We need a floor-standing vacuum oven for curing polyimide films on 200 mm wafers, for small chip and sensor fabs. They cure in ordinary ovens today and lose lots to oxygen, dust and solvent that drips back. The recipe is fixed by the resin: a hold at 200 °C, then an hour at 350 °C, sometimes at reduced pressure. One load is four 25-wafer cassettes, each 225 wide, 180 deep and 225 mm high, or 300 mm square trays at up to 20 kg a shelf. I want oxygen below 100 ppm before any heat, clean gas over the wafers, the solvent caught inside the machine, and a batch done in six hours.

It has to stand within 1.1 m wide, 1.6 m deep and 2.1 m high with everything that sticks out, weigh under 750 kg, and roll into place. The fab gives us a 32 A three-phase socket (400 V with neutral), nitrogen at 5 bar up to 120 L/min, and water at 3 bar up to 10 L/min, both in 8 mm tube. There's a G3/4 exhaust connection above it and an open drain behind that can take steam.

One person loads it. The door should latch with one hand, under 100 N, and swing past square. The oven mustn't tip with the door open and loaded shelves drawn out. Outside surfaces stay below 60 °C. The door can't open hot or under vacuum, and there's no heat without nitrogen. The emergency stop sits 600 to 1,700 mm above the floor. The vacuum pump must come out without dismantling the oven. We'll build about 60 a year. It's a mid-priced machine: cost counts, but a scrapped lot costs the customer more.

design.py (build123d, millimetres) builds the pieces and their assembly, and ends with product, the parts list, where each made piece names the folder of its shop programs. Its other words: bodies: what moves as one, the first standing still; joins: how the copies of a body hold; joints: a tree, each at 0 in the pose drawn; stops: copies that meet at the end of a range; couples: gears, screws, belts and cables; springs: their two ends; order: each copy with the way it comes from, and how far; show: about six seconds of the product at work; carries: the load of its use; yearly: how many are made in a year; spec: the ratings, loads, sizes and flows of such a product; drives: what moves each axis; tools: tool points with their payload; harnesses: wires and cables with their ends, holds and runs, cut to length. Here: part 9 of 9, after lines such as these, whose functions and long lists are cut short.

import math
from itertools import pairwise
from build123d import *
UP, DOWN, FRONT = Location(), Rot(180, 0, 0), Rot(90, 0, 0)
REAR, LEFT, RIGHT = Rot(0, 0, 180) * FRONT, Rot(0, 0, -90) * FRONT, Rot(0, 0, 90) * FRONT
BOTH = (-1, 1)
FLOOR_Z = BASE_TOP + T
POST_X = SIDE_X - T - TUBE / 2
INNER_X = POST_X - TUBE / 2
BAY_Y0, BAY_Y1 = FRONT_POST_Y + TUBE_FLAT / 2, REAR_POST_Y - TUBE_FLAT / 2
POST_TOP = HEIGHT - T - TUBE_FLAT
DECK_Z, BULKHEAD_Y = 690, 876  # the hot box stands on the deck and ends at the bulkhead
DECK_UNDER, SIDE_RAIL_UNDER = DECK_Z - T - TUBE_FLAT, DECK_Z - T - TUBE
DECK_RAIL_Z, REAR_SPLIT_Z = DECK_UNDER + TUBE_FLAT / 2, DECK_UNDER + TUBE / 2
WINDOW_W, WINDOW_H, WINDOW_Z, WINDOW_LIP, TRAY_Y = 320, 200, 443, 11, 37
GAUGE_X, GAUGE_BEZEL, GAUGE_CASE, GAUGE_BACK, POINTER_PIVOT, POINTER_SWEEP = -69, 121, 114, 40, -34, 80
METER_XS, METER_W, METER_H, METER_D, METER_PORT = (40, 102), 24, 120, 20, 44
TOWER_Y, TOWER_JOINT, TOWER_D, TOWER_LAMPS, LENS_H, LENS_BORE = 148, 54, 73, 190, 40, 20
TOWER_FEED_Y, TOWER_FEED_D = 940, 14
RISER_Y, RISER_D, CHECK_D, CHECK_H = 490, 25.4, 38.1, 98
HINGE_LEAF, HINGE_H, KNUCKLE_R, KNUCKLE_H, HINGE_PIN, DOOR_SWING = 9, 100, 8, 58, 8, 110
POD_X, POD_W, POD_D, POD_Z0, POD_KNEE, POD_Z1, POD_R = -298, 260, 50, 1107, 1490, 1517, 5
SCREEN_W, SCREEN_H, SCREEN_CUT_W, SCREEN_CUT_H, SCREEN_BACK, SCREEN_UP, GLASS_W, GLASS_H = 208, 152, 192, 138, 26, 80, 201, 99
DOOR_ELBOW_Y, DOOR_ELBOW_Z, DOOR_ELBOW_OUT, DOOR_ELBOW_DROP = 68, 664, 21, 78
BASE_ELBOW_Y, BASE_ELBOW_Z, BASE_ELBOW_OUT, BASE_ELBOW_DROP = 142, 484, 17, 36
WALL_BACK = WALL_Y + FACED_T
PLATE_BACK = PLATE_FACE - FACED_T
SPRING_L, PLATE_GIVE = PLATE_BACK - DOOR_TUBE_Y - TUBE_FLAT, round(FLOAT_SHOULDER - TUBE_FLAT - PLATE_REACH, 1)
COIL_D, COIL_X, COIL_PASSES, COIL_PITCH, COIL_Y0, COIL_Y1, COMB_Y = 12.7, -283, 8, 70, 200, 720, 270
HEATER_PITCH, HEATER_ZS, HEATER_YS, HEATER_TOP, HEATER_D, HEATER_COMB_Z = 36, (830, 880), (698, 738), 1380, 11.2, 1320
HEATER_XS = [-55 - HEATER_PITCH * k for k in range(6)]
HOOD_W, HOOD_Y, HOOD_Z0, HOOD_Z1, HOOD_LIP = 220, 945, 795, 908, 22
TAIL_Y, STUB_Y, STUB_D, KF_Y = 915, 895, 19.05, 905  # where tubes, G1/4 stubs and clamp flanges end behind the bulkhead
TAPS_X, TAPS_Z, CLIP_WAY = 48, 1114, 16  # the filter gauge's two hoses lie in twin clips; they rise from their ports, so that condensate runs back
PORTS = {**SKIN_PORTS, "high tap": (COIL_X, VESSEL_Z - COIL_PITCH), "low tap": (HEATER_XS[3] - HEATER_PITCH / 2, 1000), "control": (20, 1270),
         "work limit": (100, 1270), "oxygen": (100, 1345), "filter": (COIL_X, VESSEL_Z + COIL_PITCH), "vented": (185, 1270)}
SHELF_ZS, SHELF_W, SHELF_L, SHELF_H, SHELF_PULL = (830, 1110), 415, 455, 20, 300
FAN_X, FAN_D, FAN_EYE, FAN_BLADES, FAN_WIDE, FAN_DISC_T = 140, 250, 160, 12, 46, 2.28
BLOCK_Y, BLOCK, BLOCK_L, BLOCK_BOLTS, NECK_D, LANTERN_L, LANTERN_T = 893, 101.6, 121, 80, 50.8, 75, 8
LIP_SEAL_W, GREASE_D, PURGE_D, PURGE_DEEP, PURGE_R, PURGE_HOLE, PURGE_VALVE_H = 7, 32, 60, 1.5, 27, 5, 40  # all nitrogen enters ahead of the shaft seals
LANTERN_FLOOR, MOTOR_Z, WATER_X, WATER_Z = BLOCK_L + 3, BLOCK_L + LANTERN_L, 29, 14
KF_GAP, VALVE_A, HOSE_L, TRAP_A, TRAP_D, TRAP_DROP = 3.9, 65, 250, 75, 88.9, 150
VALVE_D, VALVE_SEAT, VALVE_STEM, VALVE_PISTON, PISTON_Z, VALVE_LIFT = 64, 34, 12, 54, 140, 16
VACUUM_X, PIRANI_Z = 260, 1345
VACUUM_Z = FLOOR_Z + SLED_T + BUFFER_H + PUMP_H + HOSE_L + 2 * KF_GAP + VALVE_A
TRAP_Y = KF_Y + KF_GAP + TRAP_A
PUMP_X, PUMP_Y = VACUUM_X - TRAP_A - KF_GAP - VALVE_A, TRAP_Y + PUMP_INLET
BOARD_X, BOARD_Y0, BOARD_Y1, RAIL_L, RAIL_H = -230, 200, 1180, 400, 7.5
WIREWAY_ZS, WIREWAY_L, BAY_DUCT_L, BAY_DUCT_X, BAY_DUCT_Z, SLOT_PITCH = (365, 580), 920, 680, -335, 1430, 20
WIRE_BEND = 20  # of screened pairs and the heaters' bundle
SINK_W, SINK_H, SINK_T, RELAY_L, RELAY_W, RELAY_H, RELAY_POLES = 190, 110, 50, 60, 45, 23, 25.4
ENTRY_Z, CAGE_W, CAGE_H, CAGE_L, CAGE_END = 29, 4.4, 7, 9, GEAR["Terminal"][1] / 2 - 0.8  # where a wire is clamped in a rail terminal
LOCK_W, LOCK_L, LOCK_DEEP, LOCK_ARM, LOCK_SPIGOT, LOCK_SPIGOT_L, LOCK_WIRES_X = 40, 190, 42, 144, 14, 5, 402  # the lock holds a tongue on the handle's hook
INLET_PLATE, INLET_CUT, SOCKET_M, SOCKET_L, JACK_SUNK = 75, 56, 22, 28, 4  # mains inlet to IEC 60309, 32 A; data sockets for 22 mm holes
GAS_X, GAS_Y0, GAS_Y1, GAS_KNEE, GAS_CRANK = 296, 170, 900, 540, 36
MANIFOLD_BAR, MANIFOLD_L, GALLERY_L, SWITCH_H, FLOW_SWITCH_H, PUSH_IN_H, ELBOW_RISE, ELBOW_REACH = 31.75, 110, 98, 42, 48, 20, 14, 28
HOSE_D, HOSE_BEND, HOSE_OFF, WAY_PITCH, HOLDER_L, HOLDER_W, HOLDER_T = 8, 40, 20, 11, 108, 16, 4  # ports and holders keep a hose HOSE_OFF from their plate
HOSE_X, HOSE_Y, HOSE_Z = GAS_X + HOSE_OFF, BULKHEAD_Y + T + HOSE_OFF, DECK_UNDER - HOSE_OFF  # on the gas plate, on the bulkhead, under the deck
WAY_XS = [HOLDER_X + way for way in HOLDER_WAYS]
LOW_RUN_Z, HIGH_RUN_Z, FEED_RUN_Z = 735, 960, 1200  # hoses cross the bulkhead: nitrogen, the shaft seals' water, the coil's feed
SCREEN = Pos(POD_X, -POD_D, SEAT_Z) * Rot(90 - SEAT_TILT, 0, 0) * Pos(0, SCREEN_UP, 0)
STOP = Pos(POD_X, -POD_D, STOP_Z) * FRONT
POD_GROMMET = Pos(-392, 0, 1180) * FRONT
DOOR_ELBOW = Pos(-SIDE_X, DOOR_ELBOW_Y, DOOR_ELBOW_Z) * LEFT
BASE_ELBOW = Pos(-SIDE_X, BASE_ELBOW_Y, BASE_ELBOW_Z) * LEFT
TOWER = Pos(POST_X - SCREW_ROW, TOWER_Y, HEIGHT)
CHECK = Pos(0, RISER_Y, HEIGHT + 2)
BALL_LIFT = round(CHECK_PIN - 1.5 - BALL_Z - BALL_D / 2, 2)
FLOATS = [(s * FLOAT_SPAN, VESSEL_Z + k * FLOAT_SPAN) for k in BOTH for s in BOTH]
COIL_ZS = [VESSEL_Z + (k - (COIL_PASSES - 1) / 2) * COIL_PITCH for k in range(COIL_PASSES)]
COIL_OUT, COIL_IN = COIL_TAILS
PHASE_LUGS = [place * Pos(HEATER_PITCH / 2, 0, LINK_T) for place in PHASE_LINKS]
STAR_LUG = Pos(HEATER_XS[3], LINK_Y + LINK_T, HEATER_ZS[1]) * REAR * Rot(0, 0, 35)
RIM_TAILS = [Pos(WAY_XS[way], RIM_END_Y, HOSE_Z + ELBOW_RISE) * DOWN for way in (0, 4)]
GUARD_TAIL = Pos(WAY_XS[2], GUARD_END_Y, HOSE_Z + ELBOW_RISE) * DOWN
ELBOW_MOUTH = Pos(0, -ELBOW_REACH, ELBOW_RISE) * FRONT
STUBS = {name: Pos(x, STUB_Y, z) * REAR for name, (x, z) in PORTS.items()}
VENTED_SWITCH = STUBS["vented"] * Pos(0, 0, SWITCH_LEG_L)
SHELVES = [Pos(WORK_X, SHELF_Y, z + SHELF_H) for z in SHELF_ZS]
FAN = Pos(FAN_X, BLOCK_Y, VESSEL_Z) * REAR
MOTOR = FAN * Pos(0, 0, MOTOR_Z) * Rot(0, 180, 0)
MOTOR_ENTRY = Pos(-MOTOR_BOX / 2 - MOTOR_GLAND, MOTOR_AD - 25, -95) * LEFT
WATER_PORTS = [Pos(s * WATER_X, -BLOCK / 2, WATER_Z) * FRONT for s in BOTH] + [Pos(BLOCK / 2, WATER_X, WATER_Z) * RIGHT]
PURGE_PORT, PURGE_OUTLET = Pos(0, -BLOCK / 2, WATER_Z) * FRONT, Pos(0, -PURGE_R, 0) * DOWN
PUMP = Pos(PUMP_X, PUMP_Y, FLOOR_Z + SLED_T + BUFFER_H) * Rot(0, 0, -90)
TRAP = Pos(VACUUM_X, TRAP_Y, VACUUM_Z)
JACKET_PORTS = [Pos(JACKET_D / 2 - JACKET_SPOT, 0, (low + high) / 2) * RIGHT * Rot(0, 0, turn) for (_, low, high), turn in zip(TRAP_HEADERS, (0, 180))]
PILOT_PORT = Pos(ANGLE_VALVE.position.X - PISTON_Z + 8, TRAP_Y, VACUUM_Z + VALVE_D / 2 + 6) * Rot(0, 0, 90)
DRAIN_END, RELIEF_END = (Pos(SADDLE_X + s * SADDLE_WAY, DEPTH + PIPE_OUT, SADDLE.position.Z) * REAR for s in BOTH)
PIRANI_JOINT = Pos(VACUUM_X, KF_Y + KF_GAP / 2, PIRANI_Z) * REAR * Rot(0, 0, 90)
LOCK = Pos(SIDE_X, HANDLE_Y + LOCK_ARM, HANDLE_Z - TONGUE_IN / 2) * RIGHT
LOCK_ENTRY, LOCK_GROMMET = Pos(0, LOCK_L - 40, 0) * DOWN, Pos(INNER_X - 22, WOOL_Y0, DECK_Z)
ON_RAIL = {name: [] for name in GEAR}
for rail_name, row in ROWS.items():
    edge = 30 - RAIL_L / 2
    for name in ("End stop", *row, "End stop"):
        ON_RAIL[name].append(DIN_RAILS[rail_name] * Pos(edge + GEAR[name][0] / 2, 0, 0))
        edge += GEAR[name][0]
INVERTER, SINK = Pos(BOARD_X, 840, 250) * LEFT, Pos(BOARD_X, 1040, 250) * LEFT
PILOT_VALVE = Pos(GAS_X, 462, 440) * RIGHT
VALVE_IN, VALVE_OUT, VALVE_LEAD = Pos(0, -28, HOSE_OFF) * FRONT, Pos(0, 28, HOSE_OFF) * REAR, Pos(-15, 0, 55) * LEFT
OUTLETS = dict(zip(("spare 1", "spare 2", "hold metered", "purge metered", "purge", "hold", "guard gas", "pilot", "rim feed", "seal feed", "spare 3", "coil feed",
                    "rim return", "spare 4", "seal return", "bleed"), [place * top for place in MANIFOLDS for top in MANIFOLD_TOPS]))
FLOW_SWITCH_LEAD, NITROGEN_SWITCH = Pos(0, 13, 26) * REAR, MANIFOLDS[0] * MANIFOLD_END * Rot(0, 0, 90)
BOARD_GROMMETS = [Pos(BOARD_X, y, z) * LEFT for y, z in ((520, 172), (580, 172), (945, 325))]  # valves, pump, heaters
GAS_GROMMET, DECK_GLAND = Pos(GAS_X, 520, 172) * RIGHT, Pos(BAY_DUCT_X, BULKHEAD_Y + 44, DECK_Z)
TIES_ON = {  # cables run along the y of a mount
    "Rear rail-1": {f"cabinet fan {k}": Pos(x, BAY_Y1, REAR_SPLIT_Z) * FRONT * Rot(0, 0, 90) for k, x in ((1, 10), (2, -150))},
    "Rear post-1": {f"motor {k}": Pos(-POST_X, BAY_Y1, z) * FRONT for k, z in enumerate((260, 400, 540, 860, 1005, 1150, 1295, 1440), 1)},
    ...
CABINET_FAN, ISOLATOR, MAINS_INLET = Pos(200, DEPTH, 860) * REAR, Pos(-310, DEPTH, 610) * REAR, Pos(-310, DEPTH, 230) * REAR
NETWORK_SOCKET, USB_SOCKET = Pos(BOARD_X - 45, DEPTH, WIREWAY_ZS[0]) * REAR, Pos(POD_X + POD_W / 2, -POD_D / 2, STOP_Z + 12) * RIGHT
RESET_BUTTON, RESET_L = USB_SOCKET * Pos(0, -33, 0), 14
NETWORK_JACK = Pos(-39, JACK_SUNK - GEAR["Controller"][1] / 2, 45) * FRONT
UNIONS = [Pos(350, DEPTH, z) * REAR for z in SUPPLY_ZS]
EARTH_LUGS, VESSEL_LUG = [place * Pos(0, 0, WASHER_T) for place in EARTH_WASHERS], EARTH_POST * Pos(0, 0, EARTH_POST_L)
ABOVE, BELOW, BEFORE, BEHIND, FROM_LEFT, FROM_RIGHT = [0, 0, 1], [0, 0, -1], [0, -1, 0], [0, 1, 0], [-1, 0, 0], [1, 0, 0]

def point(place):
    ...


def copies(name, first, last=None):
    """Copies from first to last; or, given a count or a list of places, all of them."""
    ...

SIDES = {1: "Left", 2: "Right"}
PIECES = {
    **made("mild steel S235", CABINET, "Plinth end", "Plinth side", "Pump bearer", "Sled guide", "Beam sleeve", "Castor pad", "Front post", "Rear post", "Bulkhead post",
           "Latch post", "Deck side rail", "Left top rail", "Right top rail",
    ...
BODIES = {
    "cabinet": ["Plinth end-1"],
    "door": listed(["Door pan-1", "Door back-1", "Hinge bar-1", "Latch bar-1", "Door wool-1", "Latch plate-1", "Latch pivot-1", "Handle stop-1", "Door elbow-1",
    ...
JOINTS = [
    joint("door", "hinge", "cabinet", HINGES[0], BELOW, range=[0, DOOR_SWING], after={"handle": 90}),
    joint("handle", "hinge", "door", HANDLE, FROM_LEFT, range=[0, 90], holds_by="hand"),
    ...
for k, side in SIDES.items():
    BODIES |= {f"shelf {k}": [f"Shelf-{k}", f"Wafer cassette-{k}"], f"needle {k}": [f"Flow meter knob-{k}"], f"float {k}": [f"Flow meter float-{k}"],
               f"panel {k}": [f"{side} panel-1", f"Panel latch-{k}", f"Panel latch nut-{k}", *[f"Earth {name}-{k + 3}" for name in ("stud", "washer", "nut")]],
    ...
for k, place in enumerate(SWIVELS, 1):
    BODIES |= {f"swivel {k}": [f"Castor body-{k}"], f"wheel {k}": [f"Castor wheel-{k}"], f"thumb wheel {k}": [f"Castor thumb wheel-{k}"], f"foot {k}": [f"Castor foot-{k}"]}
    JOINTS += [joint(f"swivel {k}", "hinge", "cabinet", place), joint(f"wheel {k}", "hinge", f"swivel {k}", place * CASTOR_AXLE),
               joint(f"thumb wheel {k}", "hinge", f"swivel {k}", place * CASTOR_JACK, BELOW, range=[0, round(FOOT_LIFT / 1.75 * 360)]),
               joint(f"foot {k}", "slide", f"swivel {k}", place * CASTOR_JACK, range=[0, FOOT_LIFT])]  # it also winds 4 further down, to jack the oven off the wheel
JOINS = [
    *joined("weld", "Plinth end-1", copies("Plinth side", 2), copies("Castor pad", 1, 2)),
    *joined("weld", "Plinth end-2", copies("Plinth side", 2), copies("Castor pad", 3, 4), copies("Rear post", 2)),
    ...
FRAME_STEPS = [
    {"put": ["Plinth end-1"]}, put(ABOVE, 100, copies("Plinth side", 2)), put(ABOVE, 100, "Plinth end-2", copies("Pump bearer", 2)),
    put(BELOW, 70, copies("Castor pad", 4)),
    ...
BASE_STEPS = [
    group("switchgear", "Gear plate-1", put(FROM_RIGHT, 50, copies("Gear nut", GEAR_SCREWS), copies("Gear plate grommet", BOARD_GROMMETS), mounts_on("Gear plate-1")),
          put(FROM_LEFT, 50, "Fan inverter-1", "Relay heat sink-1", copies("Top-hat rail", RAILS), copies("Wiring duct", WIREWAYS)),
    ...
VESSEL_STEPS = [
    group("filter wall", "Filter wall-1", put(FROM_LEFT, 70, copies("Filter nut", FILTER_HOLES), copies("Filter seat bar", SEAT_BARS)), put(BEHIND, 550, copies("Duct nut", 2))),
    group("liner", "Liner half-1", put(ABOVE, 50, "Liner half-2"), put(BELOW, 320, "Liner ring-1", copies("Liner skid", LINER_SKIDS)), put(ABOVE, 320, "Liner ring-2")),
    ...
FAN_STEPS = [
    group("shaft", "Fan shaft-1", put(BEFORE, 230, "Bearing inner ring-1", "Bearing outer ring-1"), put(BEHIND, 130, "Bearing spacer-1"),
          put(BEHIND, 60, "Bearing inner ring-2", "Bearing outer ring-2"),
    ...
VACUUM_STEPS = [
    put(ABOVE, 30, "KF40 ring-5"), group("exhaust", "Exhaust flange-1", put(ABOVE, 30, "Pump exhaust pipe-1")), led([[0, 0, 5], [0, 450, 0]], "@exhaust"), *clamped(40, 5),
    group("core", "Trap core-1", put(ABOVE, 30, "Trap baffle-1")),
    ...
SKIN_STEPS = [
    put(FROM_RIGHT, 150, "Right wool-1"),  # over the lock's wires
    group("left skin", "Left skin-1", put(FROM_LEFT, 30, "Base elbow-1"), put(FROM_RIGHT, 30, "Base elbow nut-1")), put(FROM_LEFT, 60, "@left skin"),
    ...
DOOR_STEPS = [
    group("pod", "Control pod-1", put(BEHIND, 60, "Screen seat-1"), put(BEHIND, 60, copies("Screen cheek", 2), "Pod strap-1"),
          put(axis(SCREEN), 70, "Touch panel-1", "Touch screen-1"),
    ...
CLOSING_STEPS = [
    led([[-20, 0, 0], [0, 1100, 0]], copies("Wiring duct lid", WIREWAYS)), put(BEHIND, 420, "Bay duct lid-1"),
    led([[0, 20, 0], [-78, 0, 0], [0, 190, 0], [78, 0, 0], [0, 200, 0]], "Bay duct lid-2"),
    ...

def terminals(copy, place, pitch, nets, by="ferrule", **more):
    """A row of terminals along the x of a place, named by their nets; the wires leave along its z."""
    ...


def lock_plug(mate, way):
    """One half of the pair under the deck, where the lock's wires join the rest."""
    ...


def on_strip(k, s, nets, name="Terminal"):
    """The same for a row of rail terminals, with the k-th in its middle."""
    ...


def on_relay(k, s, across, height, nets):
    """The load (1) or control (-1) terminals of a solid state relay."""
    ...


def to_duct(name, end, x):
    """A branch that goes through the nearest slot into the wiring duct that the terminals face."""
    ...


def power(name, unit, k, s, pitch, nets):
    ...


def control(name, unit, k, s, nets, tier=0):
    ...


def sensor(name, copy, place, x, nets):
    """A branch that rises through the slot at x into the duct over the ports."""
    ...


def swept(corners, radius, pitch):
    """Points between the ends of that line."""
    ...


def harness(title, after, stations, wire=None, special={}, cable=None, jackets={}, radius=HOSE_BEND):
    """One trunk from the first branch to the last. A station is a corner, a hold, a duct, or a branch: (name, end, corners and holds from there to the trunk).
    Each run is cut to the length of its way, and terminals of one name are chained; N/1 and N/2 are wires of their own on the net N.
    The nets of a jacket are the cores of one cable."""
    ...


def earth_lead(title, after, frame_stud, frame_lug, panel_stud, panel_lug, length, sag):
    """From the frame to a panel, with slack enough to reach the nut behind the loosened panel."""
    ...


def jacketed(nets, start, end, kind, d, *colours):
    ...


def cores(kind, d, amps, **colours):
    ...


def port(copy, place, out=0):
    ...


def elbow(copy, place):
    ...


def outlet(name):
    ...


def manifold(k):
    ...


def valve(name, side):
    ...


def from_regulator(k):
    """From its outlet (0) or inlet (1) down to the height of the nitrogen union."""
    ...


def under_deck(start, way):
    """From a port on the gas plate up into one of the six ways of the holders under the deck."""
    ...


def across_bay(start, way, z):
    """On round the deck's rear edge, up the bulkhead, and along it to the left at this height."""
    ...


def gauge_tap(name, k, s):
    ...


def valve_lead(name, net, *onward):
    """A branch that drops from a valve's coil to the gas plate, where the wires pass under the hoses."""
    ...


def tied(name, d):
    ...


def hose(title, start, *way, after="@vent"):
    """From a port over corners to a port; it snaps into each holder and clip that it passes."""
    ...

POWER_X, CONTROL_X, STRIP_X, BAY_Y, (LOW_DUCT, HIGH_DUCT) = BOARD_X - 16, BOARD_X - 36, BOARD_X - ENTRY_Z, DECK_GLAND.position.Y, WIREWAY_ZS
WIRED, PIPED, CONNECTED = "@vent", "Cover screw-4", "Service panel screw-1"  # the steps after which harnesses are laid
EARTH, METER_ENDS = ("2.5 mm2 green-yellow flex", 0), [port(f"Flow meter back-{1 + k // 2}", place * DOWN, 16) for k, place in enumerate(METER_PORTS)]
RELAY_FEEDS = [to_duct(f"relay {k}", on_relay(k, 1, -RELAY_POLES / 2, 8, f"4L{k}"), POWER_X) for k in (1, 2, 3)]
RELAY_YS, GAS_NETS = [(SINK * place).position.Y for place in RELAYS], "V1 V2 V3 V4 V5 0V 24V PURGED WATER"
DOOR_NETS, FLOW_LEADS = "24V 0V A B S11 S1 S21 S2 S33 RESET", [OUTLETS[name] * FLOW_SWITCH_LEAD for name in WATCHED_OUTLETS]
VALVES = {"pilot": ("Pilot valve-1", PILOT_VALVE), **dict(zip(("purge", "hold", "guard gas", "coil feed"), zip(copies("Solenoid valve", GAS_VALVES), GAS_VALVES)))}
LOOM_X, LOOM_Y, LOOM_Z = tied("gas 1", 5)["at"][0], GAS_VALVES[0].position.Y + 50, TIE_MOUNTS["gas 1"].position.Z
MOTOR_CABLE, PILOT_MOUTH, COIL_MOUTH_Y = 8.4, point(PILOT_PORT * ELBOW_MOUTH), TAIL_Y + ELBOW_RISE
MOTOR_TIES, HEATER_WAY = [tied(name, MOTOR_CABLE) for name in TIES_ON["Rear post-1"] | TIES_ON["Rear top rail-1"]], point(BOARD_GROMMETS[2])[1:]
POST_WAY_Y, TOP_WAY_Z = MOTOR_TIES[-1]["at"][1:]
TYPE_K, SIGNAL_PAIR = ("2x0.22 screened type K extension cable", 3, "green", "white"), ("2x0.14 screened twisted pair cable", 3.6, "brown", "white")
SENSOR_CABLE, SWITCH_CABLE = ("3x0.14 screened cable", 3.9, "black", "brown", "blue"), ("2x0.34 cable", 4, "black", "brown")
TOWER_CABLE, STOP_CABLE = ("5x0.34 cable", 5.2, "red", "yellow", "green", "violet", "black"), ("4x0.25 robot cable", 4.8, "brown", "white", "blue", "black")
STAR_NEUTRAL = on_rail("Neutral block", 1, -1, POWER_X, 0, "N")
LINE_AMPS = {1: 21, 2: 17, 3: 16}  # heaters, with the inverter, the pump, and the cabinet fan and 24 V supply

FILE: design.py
USB_PORT = SCREEN * Pos(20, 0.5 - SCREEN_CUT_H / 2, -16) * FRONT
LOCK_NETS, LOCK_LEAD = "S1 S12 S2 S22 LOCK 0V/5", LOCK * LOCK_ENTRY * Pos(0, 0, LOCK_SPIGOT_L)
FILTER_PROBE_WAY = [[x, y, PORTS["filter"][1] + rise] for x, y, rise in (
    (COIL_X, STUB_Y + 38, 0), (COIL_X, STUB_Y + 75, 0), (COIL_X, STUB_Y + 75, 50), (COIL_X, BAY_Y, 50), (BAY_DUCT_X, BAY_Y, 50), (BAY_DUCT_X, BAY_Y, 20))]

# Supplies and loads
#   400 V 3N, 21 A in the most loaded line, from the inlet straight to the 4-pole main switch, then the C25 breaker: harnesses Mains and Power
#     contactor 2 feeds heaters, inverter and pump; each load has a neutral wire of its own from the neutral block, and an earth wire of its own from the rail
#     six heaters, 1.7 kW each, in star on the neutral, 14.8 A a line: B20 breaker, contactor 1, solid state relays, harness Heaters; their sheaths are earthed by harness Vessel earth
#     fan motor, 0.55 kW, 2.4 A: C10 breaker, inverter, harness Motor
#     scroll pump, 520 W, 2.3 A: C10 breaker, contactor 3, which the controller pulls in for a pump-down only, harness Pump
#     24 V supply, and cabinet fan, 19 W: a C10 breaker each, ahead of contactor 2, harness Power
#   earth: frame, vessel, door, service panel, rear panel and side panels each have a stud and a wire; the fixed skins are earthed by their screws, on masked seats
#   24 V, 5 A, from the rail supply: harness Control; all inputs of the controller are switched to +24 V
#     stop button and door lock, which shuts only with the handle down and locked, in series on both channels of the safety relay, which drops all three contactors
#     reset button, in series with the mirror contacts of the three contactors (S33, RESET, OFF1, OFF2, S34): no restart by itself, and none with a welded contactor
#     coil of contactor 1, in series over the flow switches of nitrogen (PURGED) and water (FLOW, WATER), the inverter's run relay (RUNNING),
#       both limiters (WARM, LIMIT) and the safety relay (HOT)
#     five thermocouples: work space, filter inlet (450 C at most) and a second sheath (700 C) to the controller, work space (400 C) and hottest sheath (720 C) to the limiters
#     oxygen sensor, Pirani gauge, vented switch (the door stays locked under vacuum), lock solenoid and light tower: controller and its modules
#     five solenoid valves, 0.25 A each, and the three flow switches: harness Valves
#     touch panel, 0.3 A, stop button and reset button: harness Door
#   data: RS-485 from the controller to the touch panel, Ethernet to the service panel, USB to the pod's right side
#   nitrogen, 5 bar, 100 L/min, and cooling water, 3 bar, 8 L/min, from the unions in the service panel: 8 mm hoses
#     the nitrogen enters the vessel along the fan's shaft; trap and shaft seals share one watched water circuit, the flange's rim has the other
#     the coil takes 2 L/min through its orifice, at the top, and is open to the drain at the bottom; its drain, the purge's exhaust and the relief leave in steel pipe
HARNESSES = [
    harness("Mains", CONNECTED, [
        ("switch", terminals("Isolator body-1", ISOLATOR * Pos(0, -29, -35) * FRONT, 11, "L1 L2 L3 N"), [-310, 1235, 520], {"cover": "orange sleeve"}, [-310, 1195, 400]),
        ("supply", terminals("Mains inlet-1", MAINS_INLET * Pos(0, 0, -34) * DOWN, 8, "PE L1 L2 L3 N", "screw"), [-310, 1195, 230], [-310, 1195, 270]),
        ("rail", on_strip(1, -1, "PE", "Earth terminal"), [STRIP_X, 644, 165], [-310, 800, 153], tied("mains", 5), [-310, 1020, 153], [-310, 1140, 270])],
        ("6 mm2 black flex", LINE_AMPS[1]), {"N": ("6 mm2 blue flex", 7), "PE": ("6 mm2 green-yellow flex", 0)}),
    harness("Frame earth", WIRED, [("rail", on_strip(4, -1, "PE", "Earth terminal"), [STRIP_X, 566, 200], [-310, 566, FLOOR_Z + 6]),
                                   ("stud", terminals("Earth stud-2", EARTH_LUGS[1] * RIGHT, 0, "PE", "ring M6", row=ABOVE))], ("6 mm2 green-yellow flex", 0)),
    *[earth_lead(f"{side} panel earth", f"@panel {k}", f"Panel earth stud-{k + 2}", EARTH_LUGS[k + 6], f"Earth stud-{k + 3}", EARTH_LUGS[k + 2], 285, [s * 395, 480, 175])
      for (k, side), s in zip(SIDES.items(), BOTH)],
    earth_lead("Rear panel earth", "@rear panel", "Panel earth stud-5", EARTH_LUGS[9], "Panel earth stud-2", EARTH_LUGS[6], 285, [-260, 1225, 725]),
    harness("Vessel earth", "Earth screw-1", [
        ("stud", terminals("Earth stud-3", EARTH_LUGS[2] * REAR, 0, "PE", "ring M6", row=BEHIND), *[point(EARTH_LUGS[2] * Pos(0, up, 14)) for up in (45, 100)]),
        ("post", terminals("Earth screw-1", VESSEL_LUG * FRONT, 0, "PE", "ring M6", row=BEHIND))], ("4 mm2 silicone green-yellow", 0)),
    harness("Power", WIRED, [
        power("supply", "Power supply", 1, 1, 7.5, "AUX N/1 PE/1"), power("pump in", "Contactor", 3, 1, 12, "PUMP1"), power("loads in", "Contactor", 2, 1, 12, "2L1 2L2 2L3"),
        power("heat in", "Contactor", 1, 1, 12, "3L1 3L2 3L3"), power("cooling in", "Branch breaker", 4, 1, 17.8, "2L3"),
        power("branches in", "Branch breaker", 2, 1, 17.8, "5L1 5L2 2L3"), power("heater breaker in", "Heater breaker", 1, 1, 17.8, "5L1 5L2 5L3"),
        power("main in", "Main breaker", 1, 1, 17.8, "1L1 1L2 1L3"),
        ("switch", terminals("Isolator body-1", ISOLATOR * Pos(0, 29, -42) * REAR, 11, "N 1L3 1L2 1L1"), [-310, 1228, 668], [-310, 1185, 668], [-280, 1175, 610],
         [POWER_X, 1168, HIGH_DUCT]),
        ("panel earth", terminals("Panel earth stud-1", EARTH_LUGS[5] * FRONT, 0, "PE/3", "ring M6", row=BEFORE), [-215, 1255, 500], [POWER_X, 1170, 470]),
        ("cabinet fan", terminals("Cabinet fan-1", CABINET_FAN * Pos(62, 0, -90) * RIGHT, 6, "COOL N/3 PE/4"), [70, 1180, 860], [70, 1234, 790], [70, 1234, REAR_SPLIT_Z],
         tied("cabinet fan 1", 5), tied("cabinet fan 2", 5), [-195, 1234, REAR_SPLIT_Z], [-195, 1225, 440], [POWER_X, 1170, 440]),
        [POWER_X, 1165, LOW_DUCT], power("main out", "Main breaker", 1, -1, 17.8, "2L1 2L2 2L3"), RELAY_FEEDS[0],
        power("heater breaker out", "Heater breaker", 1, -1, 17.8, "3L1 3L2 3L3"), RELAY_FEEDS[1],
        power("branches out", "Branch breaker", 2, -1, 17.8, "FAN PUMP1 AUX"), RELAY_FEEDS[2], power("cooling out", "Branch breaker", 4, -1, 17.8, "COOL"),
        power("heat out", "Contactor", 1, -1, 12, "4L1 4L2 4L3"), power("loads out", "Contactor", 2, -1, 12, "5L1 5L2 5L3"), power("pump out", "Contactor", 3, -1, 12, "PUMP2"),
        to_duct("inverter", terminals("Fan inverter-1", INVERTER * Pos(0, 59, 20) * Rot(-90, 0, 0), 8, "FAN N/2 PE/2"), POWER_X),
        to_duct("earths", on_strip(1, 1, "PE/1 PE/2", "Earth terminal"), POWER_X), power("neutrals", "Neutral block", 1, 1, 8.5, "N N/1 N/2 N/3 N/4"),
        to_duct("rail", on_strip(2, 1, "PUMP2 N/4 PE/3 PE/4"), POWER_X)],
        ("1.5 mm2 black flex", 5), {"PE": EARTH, "PE/3": ("6 mm2 green-yellow flex", 0), "PE/4": ("1.5 mm2 green-yellow flex", 0), "N": ("6 mm2 blue flex", 7)}
        | {f"N/{k}": ("1.5 mm2 blue flex", amps) for k, amps in enumerate((1, 5, 0.1, 2.3), 1)}
        | {f"{stage}{k}": ("6 mm2 silicone black", amps) for stage in ("1L", "2L", "5L") for k, amps in LINE_AMPS.items()}
        | {f"{stage}{k}": ("6 mm2 black flex", 15) for stage in ("3L", "4L") for k in LINE_AMPS}),
    harness("Heaters", "Link nut-1", [
        *[(f"relay {k}", on_relay(k, 1, RELAY_POLES / 2, 18, f"H{k}"), [-298, y - 20, HEATER_WAY[1]]) for k, y in enumerate(RELAY_YS, 1)],
        ("neutral", STAR_NEUTRAL, [POWER_X, STAR_NEUTRAL["at"][1], 200], [-245, 690, 153], tied("neutral 1", 5), tied("neutral 2", 5), [-245, 900, 153], [-322, 975, 200],
         [-322, 1000, 300], [-298, RELAY_YS[2] - 20, HEATER_WAY[1]]),
        *swept([[-298, RELAY_YS[2] - 20, HEATER_WAY[1]], [-298, *HEATER_WAY], [BOARD_X + 34, *HEATER_WAY], tied("heaters 1", 10)["at"]], WIRE_BEND, 12),
        tied("heaters 1", 10), tied("heaters 2", 10), [BOARD_X + 12, HEATER_WAY[0], 600], [HEATER_XS[3], HEATER_WAY[0], 655],
        ("star", terminals("Heater-4", STAR_LUG * FRONT, 0, "N", "ring M4", row=BEHIND), point(STAR_LUG * Pos(0, -34, 6)), [HEATER_XS[3] - HEATER_PITCH / 2, 928, HOOD_Z0],
         [HEATER_XS[3], 930, 750]),
        *[(f"phase {k}", terminals(f"Heater-{2 * k}", PHASE_LUGS[k - 1] * FRONT, 0, f"H{k}", "ring M4", row=BEHIND), point(PHASE_LUGS[k - 1] * Pos(0, -42, 6)),
           *([[HEATER_XS[3], 930, 750]] if k > 1 else [])) for k in (3, 2, 1)]], ("4 mm2 silicone white", 15), {"N": ("4 mm2 silicone blue", 15)}),
    harness("Motor", WIRED, [
        ("inverter", terminals("Fan inverter-1", INVERTER * Pos(-36, -45, 115) * LEFT, 8, "U V W PE"), [-345, 940, 205], [-370, 1030, 154], tied("motor floor", MOTOR_CABLE),
         [-370, 1120, 154], [-POST_X, POST_WAY_Y, 170], *MOTOR_TIES[:3], [-POST_X, POST_WAY_Y, 570], [10 - INNER_X, POST_WAY_Y, 630], [10 - INNER_X, POST_WAY_Y, 720],
         [-POST_X, POST_WAY_Y, 810], *MOTOR_TIES[3:8], [-POST_X, POST_WAY_Y, TOP_WAY_Z], *MOTOR_TIES[8:], [5, POST_WAY_Y, TOP_WAY_Z]),
        ("motor", terminals("Motor housing-1", MOTOR * MOTOR_ENTRY, 1.5, "U V W PE", "lead"), point(MOTOR * MOTOR_ENTRY * Pos(0, 0, 85)))],
        cable=cores("4x1 screened cable", MOTOR_CABLE, 2.4, U="brown", V="black", W="grey"), radius=55),
    {"name": "Network", "after": CONNECTED,
     "ends": {"panel": port("Network socket-1", NETWORK_SOCKET * DOWN, SOCKET_L) | {"by": "RJ45"},
              "controller": port("Controller-1", ON_RAIL["Controller"][0] * NETWORK_JACK) | {"by": "RJ45"}},
     "runs": [{"via": ["panel", 676, *[[NETWORK_SOCKET.position.X, y, LOW_DUCT] for y in (1100, 610)], "controller"], "in": "Wiring duct-1"}],
     "cables": [{"kind": "Cat6 cable", "d": 5.5, "from": "panel", "to": "controller"}]},
    {"name": "USB", "after": "Socket ring-1",
     "ends": {"pod": port("USB socket-1", USB_SOCKET * DOWN, SOCKET_L) | {"by": "USB-A"}, "screen": port("Touch panel-1", USB_PORT) | {"by": "USB-A", "row": FROM_RIGHT}},
     "runs": [["pod", 85, "screen"]], "cables": [{"kind": "USB cable", "d": 4, "from": "pod", "to": "screen", "amps": 0.5}]},
    harness("Pump", WIRED, [("rail", on_strip(2, -1, "PUMP2 N PE"), [STRIP_X, 580, 172], [-120, 580, 172], [0, 490, 200], [PUMP_X, 490, 244]),
                            ("pump", terminals("Scroll pump-1", PUMP * Pos(240, 0, 80) * RIGHT, 4, "PUMP2 N PE", "lead"))],
            cable=cores("3x1 cable", 6.8, 2.3, PUMP2="brown", N="blue")),
    harness("Control", "Tower screw-1", [
        *[(f"relay {k}", on_relay(k, -1, 0, 12, "HEAT 0V"), [-292, y - 10, 176]) for k, y in enumerate(RELAY_YS, 1)], [-280, 910, 180], [CONTROL_X, 910, LOW_DUCT - 22],
        (*control("heat coil", "Contactor", 1, -1, "HOT 0V RESET OFF1", 1)[:2], [-280, 910, LOW_DUCT + 22], [CONTROL_X, 906, LOW_DUCT]),
        control("loads coil", "Contactor", 2, -1, "SAFE 0V OFF1 OFF2", 1), control("pump coil", "Contactor", 3, -1, "PUMP 0V OFF2 S34", 1),
        to_duct("inverter", terminals("Fan inverter-1", INVERTER * Pos(10, 59, 50) * Rot(-90, 0, 0), 4, "RUN 0V SPEED+ SPEED- WATER RUNNING"), CONTROL_X),
        control("supply", "Power supply", 1, -1, "24V 0V"),
        to_duct("valve rail", on_strip(7, 1, GAS_NETS), CONTROL_X), control("outputs", "Controller", 1, -1, "24V V1 V2 V3 V4 V5 HEAT RUN LOCK 0V/5"),
        to_duct("door rail", on_strip(16, 1, DOOR_NETS), CONTROL_X),
        control("lamps", "Analogue module", 1, -1, "24V 0V RED AMBER GREEN BUZZER 0V/1 SAFE PUMP"),
        control("work limit", "Temperature limiter", 1, -1, "24V 0V RUNNING WARM"), control("heater limit", "Temperature limiter", 2, -1, "24V 0V WARM LIMIT"),
        control("safety out", "Safety relay", 1, -1, "24V 0V SAFE"), control("safety heat", "Safety relay", 1, -1, "LIMIT HOT", 1),
        [CONTROL_X, 212, LOW_DUCT],
        ("lock", lock_plug("Lock.plug", FROM_LEFT), tied("lock 6", 6), [-200, BAY_Y0, 654], [CONTROL_X, 180, 600], [CONTROL_X, 212, 530]),
        [CONTROL_X, 212, HIGH_DUCT], control("safety in", "Safety relay", 1, 1, "S11 S12 S21 S22"), control("safety reset", "Safety relay", 1, 1, "S33 S34", 1),
        control("heater limit in", "Temperature limiter", 2, 1, "K3+ K3-"),
        control("work limit in", "Temperature limiter", 1, 1, "K2+ K2-"),
        control("analogue in", "Analogue module", 1, 1, "OXYGEN 24V/2 0V/2 VACUUM 24V/3 0V/3 SPEED+ SPEED-"),
        control("control in", "Thermocouple module", 1, 1, "K1+ K1- K4+ K4- K5+ K5-"),
        control("inputs", "Controller", 1, 1, "24V 0V A B SAFE HOT VENTED 24V/4 PURGED WATER RUNNING"),
        [CONTROL_X, 930, HIGH_DUCT], [CONTROL_X, 930, HIGH_DUCT + 45], [BAY_DUCT_X, BAY_Y, DECK_UNDER - 5], {"in": "Wiring duct-2"},
        {"by": "Deck gland-1", "at": point(DECK_GLAND * Pos(0, 0, 5)), "along": ABOVE}, {"in": "Bay duct-1"},
        ("filter probe", terminals("Filter thermocouple-1", STUBS["filter"] * Pos(0, 0, 38), 3, "K4+ K4-", "screw"),
         *swept(FILTER_PROBE_WAY, WIRE_BEND, 10), FILTER_PROBE_WAY[-1]),
        {"in": "Bay duct-1"}, [BAY_DUCT_X, BAY_Y, BAY_DUCT_Z],
        sensor("heater probe", "Probe gland-1", STUBS["heater limit"] * Pos(0, 0, 38), -235, "K3+ K3-"),
        sensor("second heater probe", "Probe gland-2", STUBS["heater watch"] * Pos(0, 0, 38), -115, "K5+ K5-"),
        sensor("control probe", "Work thermocouple-1", STUBS["control"] * Pos(0, 0, 38), -15, "K1+ K1-"),
        sensor("work probe", "Work thermocouple-2", STUBS["work limit"] * Pos(0, 0, 38), 65, "K2+ K2-"),
        sensor("oxygen", "Oxygen sensor-1", STUBS["oxygen"] * Pos(0, 0, 58), 105, "OXYGEN 24V/2 0V/2"),
        sensor("vented", "Vented switch-1", VENTED_SWITCH * Pos(0, 0, SWITCH_H), 185, "VENTED 24V/4"),
        sensor("vacuum", "Pirani gauge-1", PIRANI_JOINT * Pos(0, 0, KF_GAP / 2 + 95), 265, "VACUUM 24V/3 0V/3"),
        ("tower", terminals("Tower foot-1", TOWER * DOWN, 2, "RED AMBER GREEN BUZZER 0V/1", "lead"),
         *[[TOWER.position.X, y, z] for y, z in ((TOWER_Y, POST_TOP + 7), (TOWER_FEED_Y + 3, POST_TOP + 12), (TOWER_FEED_Y + 3, BAY_DUCT_Z + 40))], [335, BAY_Y, BAY_DUCT_Z],
         {"in": "Right top rail-1"})],
        ("0.5 mm2 blue flex", 0.4), {"24V": ("0.75 mm2 red flex", 3.5), "0V": ("0.75 mm2 white flex", 3.5)},
        jackets={("A", "B"): SIGNAL_PAIR, ("SPEED+", "SPEED-"): SIGNAL_PAIR, ("OXYGEN", "24V/2", "0V/2"): SENSOR_CABLE, ("VACUUM", "24V/3", "0V/3"): SENSOR_CABLE,
                 ("VENTED", "24V/4"): SWITCH_CABLE, ("RED", "AMBER", "GREEN", "BUZZER", "0V/1"): TOWER_CABLE} | {(f"K{k}+", f"K{k}-"): TYPE_K for k in range(1, 6)}),
    harness("Lock", WIRED, [
        ("lock", terminals("Door lock-1", LOCK_LEAD, 2, LOCK_NETS, "screw")), *[[LOCK_WIRES_X, y, LOCK_LEAD.position.Z] for y in (LOCK_LEAD.position.Y, BAY_Y0 + 9)],
        *[tied(name, 6) for name in TIES_ON["Front post-2"]], [LOCK_WIRES_X, BAY_Y0 + 9, DECK_Z + 70], *[point(LOCK_GROMMET * Pos(0, 0, z)) for z in (20, -36)],
        [300, BAY_Y0, 654], tied("lock 4", 6), tied("lock 5", 6), ("plug", lock_plug("Control.lock", FROM_RIGHT))], ("0.5 mm2 blue flex", 0.4)),
    harness("Valves", WIRED, [
        valve_lead("purge", "V1", (LOOM_Y, None)), valve_lead("hold", "V2", (LOOM_Y, None)),
        ("nitrogen flow", terminals("Nitrogen flow switch-1", NITROGEN_SWITCH * FLOW_SWITCH_LEAD, 4, "24V PURGED", "lead"),
         point(NITROGEN_SWITCH * FLOW_SWITCH_LEAD * Pos(0, 0, 20)), [LOOM_X, LOOM_Y, GAS_KNEE - 20], tied("nitrogen flow", 4), [LOOM_X, LOOM_Y, LOOM_Z]),
        tied("gas 1", 5), valve_lead("guard gas", "V3", (None, LOOM_Z)), valve_lead("pilot", "V4", (None, LOOM_Z)), tied("gas 2", 5),
        ("rail", on_strip(7, -1, GAS_NETS), point(BOARD_GROMMETS[0] * Pos(0, 0, ENTRY_Z)), point(BOARD_GROMMETS[0] * Pos(0, 0, -25)),
         *[tied(f"valves {k}", 7) for k in (1, 2, 3)], point(GAS_GROMMET * Pos(0, 0, -25)), point(GAS_GROMMET * Pos(0, 0, 20)), [LOOM_X + 1, GAS_GROMMET.position.Y, 215],
         tied("gas riser", 7), [LOOM_X, GAS_GROMMET.position.Y, LOOM_Z]),
        tied("gas 3", 5), valve_lead("coil feed", "V5", (None, LOOM_Z)),
        point(Pos(0, -45, 0) * FLOW_LEADS[0] * Pos(0, 0, 16)),
        *[(f"flow {k}", terminals(f"Flow switch-{k}", place, 4, nets, "lead"), point(place * Pos(0, 0, 16)), point(Pos(0, -16, 0) * place * Pos(0, 0, 16)))
          for k, (place, nets) in enumerate(zip(FLOW_LEADS, ("PURGED FLOW", "FLOW WATER")), 1)]], ("0.5 mm2 blue flex", 1.25)),
    {"name": "Door", "after": "Cabinet hinge screw-1",
     "ends": {"screen": terminals("Touch panel-1", SCREEN * Pos(-40, 0.5 - SCREEN_CUT_H / 2, -16) * FRONT, 5, "24V 0V A B", after="Stop contacts-1"),
              "stop": terminals("Stop contacts-1", STOP * Pos(-15, 0, -30) * LEFT, 7, "S11 S1 S21 S2", after="Stop contacts-1"),
              "earth": terminals("Earth stud-1", EARTH_LUGS[0] * LEFT, 0, "PE", "ring M6", row=ABOVE),
              "reset": terminals("Reset button-1", RESET_BUTTON * Pos(0, 0, -RESET_L) * DOWN, 4, "S33 RESET", "lead", after="Socket ring-3"),
              "rail": on_strip(17, -1, f"{DOOR_NETS} PE")},
     "holds": {"pod": {"at": point(POD_GROMMET * Pos(0, 0, 8)), "along": BEHIND}, "fork": {"at": point(DOOR_ELBOW * Pos(0, 0, -25)), "along": FROM_LEFT},
               "door": {"by": "Door elbow-1", "at": point(DOOR_ELBOW * Pos(0, 7 - DOOR_ELBOW_DROP, DOOR_ELBOW_OUT)), "along": BELOW},
               "base": {"by": "Base elbow-1", "at": point(BASE_ELBOW * Pos(0, 7 - BASE_ELBOW_DROP, BASE_ELBOW_OUT)), "along": ABOVE},
               **{name: tied(name, 10.5) for name in ("door 1", "door 2")}, **{name: tied(name, 10.5) | {"after": "Door hinge screw-1"} for name in TIES_ON["Hinge bar-1"]}},
     "runs": [["screen", 120, "pod"], ["stop", 130, "pod"], ["reset", 245, [-240, -25, 1126], [POD_X, -28, 1118], [-350, -28, 1125], "pod"],
              {"via": ["pod", 135, [-400, 45, 1160], "pod 1", 100, "pod 2", 100, "pod 3", 252, [-398, 58, 810], [-393, 60, 720], "fork"], "cover": "sleeve"},
              ["earth", 100, "fork"],
              ["fork", 108, point(DOOR_ELBOW * Pos(0, 0, 8)), point(DOOR_ELBOW * Pos(0, -15, DOOR_ELBOW_OUT)), "door"],
              {"via": ["door", 270, [-461, 72, 460], [-459, 105, 412], "base"], "cover": "conduit 14"},
              {"via": ["base", 490, point(BASE_ELBOW * Pos(0, -12, BASE_ELBOW_OUT)), point(BASE_ELBOW * Pos(0, 0, 4)), [-420, BASE_ELBOW_Y, BASE_ELBOW_Z], [-370, 160, 420],
                       [-330, 210, 200], "door 1", 123, "door 2", 158, [STRIP_X, 480, 170], "rail"], "cover": "ties"}],
     "cables": [jacketed(("A", "B"), "screen", "rail", *SIGNAL_PAIR), jacketed(("S11", "S1", "S21", "S2"), "stop", "rail", *STOP_CABLE),
                jacketed(("S33", "RESET"), "reset", "rail", *SWITCH_CABLE)],
     "wires": [[net, f"{end}.{net}", f"rail.{net}", f"{size} flex", amps] for end, net, size, amps in (
         ("screen", "24V", "0.5 mm2 red", 0.3), ("screen", "0V", "0.5 mm2 white", 0.3), ("earth", "PE", "1.5 mm2 green-yellow", 0))]},

    *[hose(title, port(f"Bulkhead union-{k}", place * DOWN, 22), point(place * Pos(0, 0, -100)), [HOSE_X, GAS_Y1 + 60, place.position.Z], *end, after=CONNECTED)
      for k, (place, title, end) in enumerate(zip(UNIONS, ("Nitrogen supply", "Water supply", "Water return"), (from_regulator(1)[::-1], [manifold(3)], [manifold(4)])), 1)],
    hose("Regulated nitrogen", *from_regulator(0), manifold(2)),
    *[line for k, (name, y) in enumerate((("purge", 135), ("hold", 105))) for z in [VALVES[name][1].position.Z] for line in (
        hose(f"To {name} valve", outlet(name), [HOSE_X, OUTLETS[name].position.Y, z], valve(name, VALVE_IN)),
        hose(f"To {name} meter", valve(name, VALVE_OUT), [HOSE_X, y, z], [METER_XS[k], y, WINDOW_Z - METER_PORT], METER_ENDS[2 * k], after=PIPED),
        hose(f"From {name} meter", METER_ENDS[2 * k + 1], [METER_XS[k], y, WINDOW_Z + METER_PORT], [HOSE_X, y, OUTLETS[f"{name} metered"].position.Z],
             outlet(f"{name} metered"), after=PIPED))],
    *[hose(f"To {name} valve", outlet(name), valve(name, VALVE_IN)) for name in ("guard gas", "coil feed")],
    hose("To pilot valve", outlet("pilot"), point(OUTLETS["pilot"] * Pos(0, 0, 45)), point(PILOT_VALVE * VALVE_IN * Pos(0, 0, 25)), valve("pilot", VALVE_IN)),
    hose("Rim feed", *under_deck(outlet("rim feed"), 0), elbow("Rim reducer-1", RIM_TAILS[0])),
    hose("Guard gas", *under_deck(valve("guard gas", VALVE_OUT), 2), elbow("Guard gas elbow-1", GUARD_TAIL)),
    hose("Rim return", *under_deck(outlet("rim return"), 4), elbow("Rim reducer-2", RIM_TAILS[1])),
    hose("Coil feed", *across_bay(valve("coil feed", VALVE_OUT), 5, FEED_RUN_Z), [COIL_X, HOSE_Y, FEED_RUN_Z], [COIL_X, COIL_MOUTH_Y, COIL_ZS[-1] - 50],
         elbow("Coil tee-1", COIL_IN)),

    hose("Nitrogen to vessel", *across_bay(manifold(1), 1, LOW_RUN_Z + 2 * CLIP_WAY), *[[FAN_X, HOSE_Y, z] for z in (LOW_RUN_Z + 2 * CLIP_WAY, HIGH_RUN_Z - 80)],
         [FAN_X, BLOCK_Y + WATER_Z + 3, HIGH_RUN_Z - 20], port("Nitrogen check valve-1", FAN * PURGE_PORT, PURGE_VALVE_H)),
    hose("Pilot", *across_bay(valve("pilot", VALVE_OUT), 2, HIGH_RUN_Z - WAY_PITCH), [190, HOSE_Y, HIGH_RUN_Z - WAY_PITCH], [PILOT_MOUTH[0] + 45, *PILOT_MOUTH[1:]],
         elbow("Pilot fitting-1", PILOT_PORT)),
    hose("Trap feed", *under_deck(outlet("seal feed"), 3), [WAY_XS[3], TRAP_Y, HOSE_Z], elbow("Jacket fitting-1", TRAP * JACKET_PORTS[0])),
    *[hose(title, *start, [(FAN * WATER_PORTS[k - 1]).position.X, *start[-1][1:]], port(f"Block fitting-{k}", FAN * WATER_PORTS[k - 1], PUSH_IN_H)) for k, title, start in (
        (2, "Seal feed", [elbow("Jacket fitting-2", TRAP * JACKET_PORTS[1]), [WAY_XS[3], TRAP_Y, HIGH_RUN_Z], [WAY_XS[3] - HOSE_BEND, HOSE_Y, HIGH_RUN_Z]]),
        (1, "Seal return", across_bay(outlet("seal return"), 4, HIGH_RUN_Z + WAY_PITCH)))],
    hose("High tap", *gauge_tap("high tap", 1, 1), after=PIPED),
    hose("Low tap", *gauge_tap("low tap", 2, -1), after=PIPED),
]

product = {
    "name": "Vacuum polyimide curing oven, 120 L",
    "yearly": 60,
    "pieces": PIECES,
    "bodies": BODIES,
    "joins": JOINS,
    "joints": JOINTS,
    "stops": [{"joint": "door", "at": DOOR_SWING, "between": ["Door leaf-1", "Cabinet leaf-1"]}, {"joint": "door", "at": 0, "between": ["Sealing plate-1", "Inner gasket-1"]},
              {"joint": "handle", "at": 0, "between": ["Cam hook-1", "Keeper roller-1"]}, {"joint": "handle", "at": 90, "between": ["Handle rod-1", "Handle stop-1"]},
              {"joint": "check ball", "at": BALL_LIFT, "between": ["Check ball-1", "Check pin-1"]},
              *[{"joint": f"shelf {k}", "at": 0, "between": [f"Shelf-{k}", "Supply wall-1"]} for k in (1, 2)]],
    "couples": [{"follows": f"foot {k}", "drive": f"thumb wheel {k}", "ratio": 1.75 / 360, "between": [f"Castor foot-{k}", f"Castor thumb wheel-{k}"]} for k in (1, 2, 3, 4)],
    "springs": [{"copy": f"Plate spring-{k}", "from": ["door", [x, PLATE_BACK - SPRING_L, z]], "to": ["sealing plate", [x, PLATE_BACK, z]]} for k, (x, z) in enumerate(FLOATS, 1)],
    "drives": [{"joint": "fan", "by": ["Motor housing-1", "Motor shaft-1"], "rated": 1.88, "peak": 4.1, "speed": 2800 * 6, "brake": False},
               {"joint": "vacuum valve", "by": ["Angle valve-1", "Angle valve poppet-1"], "rated": 700, "peak": 700, "speed": 40, "brake": False}],
    "tools": [{"on": f"Shelf-{k}", "at": point(place), "payload_kg": 23} for k, place in enumerate(SHELVES, 1)],
    "carries": [{"on": [f"Shelf-{k}"], "newtons": 226} for k in (1, 2)],
    "order": FRAME_STEPS + BASE_STEPS + VESSEL_STEPS + FAN_STEPS + VACUUM_STEPS + SKIN_STEPS + DOOR_STEPS + CLOSING_STEPS,
    "harnesses": HARNESSES,
    "show": [{"move": {"vacuum valve": VALVE_LIFT}, "seconds": 0.5},
             {"move": {"vacuum valve": 0, "needle 1": 360, "needle 2": 180, "float 1": 40, "float 2": 20, "check ball": 4, "fan": 1440, "pointer": POINTER_SWEEP / 2},
              "light": True, "seconds": 2},
             {"move": {"float 1": 0, "float 2": 0, "check ball": 0, "pointer": 0, "handle": 90}, "seconds": 0.7}, {"move": {"door": DOOR_SWING}, "seconds": 1.6},
             {"move": {"shelf 1": SHELF_PULL, "shelf 2": SHELF_PULL / 2}, "seconds": 1.2}],
    "spec": {"size": [976, 1415, 1882], "grams": 560000,
             "volts": 400, "watts": 11500, "hot": {name: 680 for name in copies("Heater", HEATER_XS)},  # at full power in gas of 350 C
             "loads": [{"joint": "handle", "newtons": 250}, {"joint": "fan", "newton_metres": 1.88}, {"in": "Lower shell-1", "bar": -1}],
             "flows": [{"of": "nitrogen", "bar": 0.05, "in": [VACUUM_X, WALL_BACK, VACUUM_Z], "out": point(CHECK * Pos(0, 0, CHECK_H - 5)), "open": {"check ball": BALL_LIFT},
                        "shut": {"check ball": 0}},
                       {"of": "water", "bar": 3, "in": point(COIL_IN * ELBOW_MOUTH * Pos(0, 0, -5)), "out": point(DRAIN_END * Pos(0, 0, -5)), "bore": 5},
                       {"of": "water", "bar": 3, "in": point(FAN * WATER_PORTS[1] * Pos(0, 0, 16)), "out": point(FAN * WATER_PORTS[0] * Pos(0, 0, 16)), "bore": 5},
                       {"of": "water", "bar": 3, "bore": 4, **{end: point(TRAP * place * ELBOW_MOUTH * Pos(0, 0, -5)) for end, place in zip(("in", "out"), JACKET_PORTS)}}],
             "mates": [["Exhaust valve body-1", "G3/4 port"], ["Motor lantern-1", "IEC 71 B14 input"], ["Control pod-1", "22 hole"]]},
}
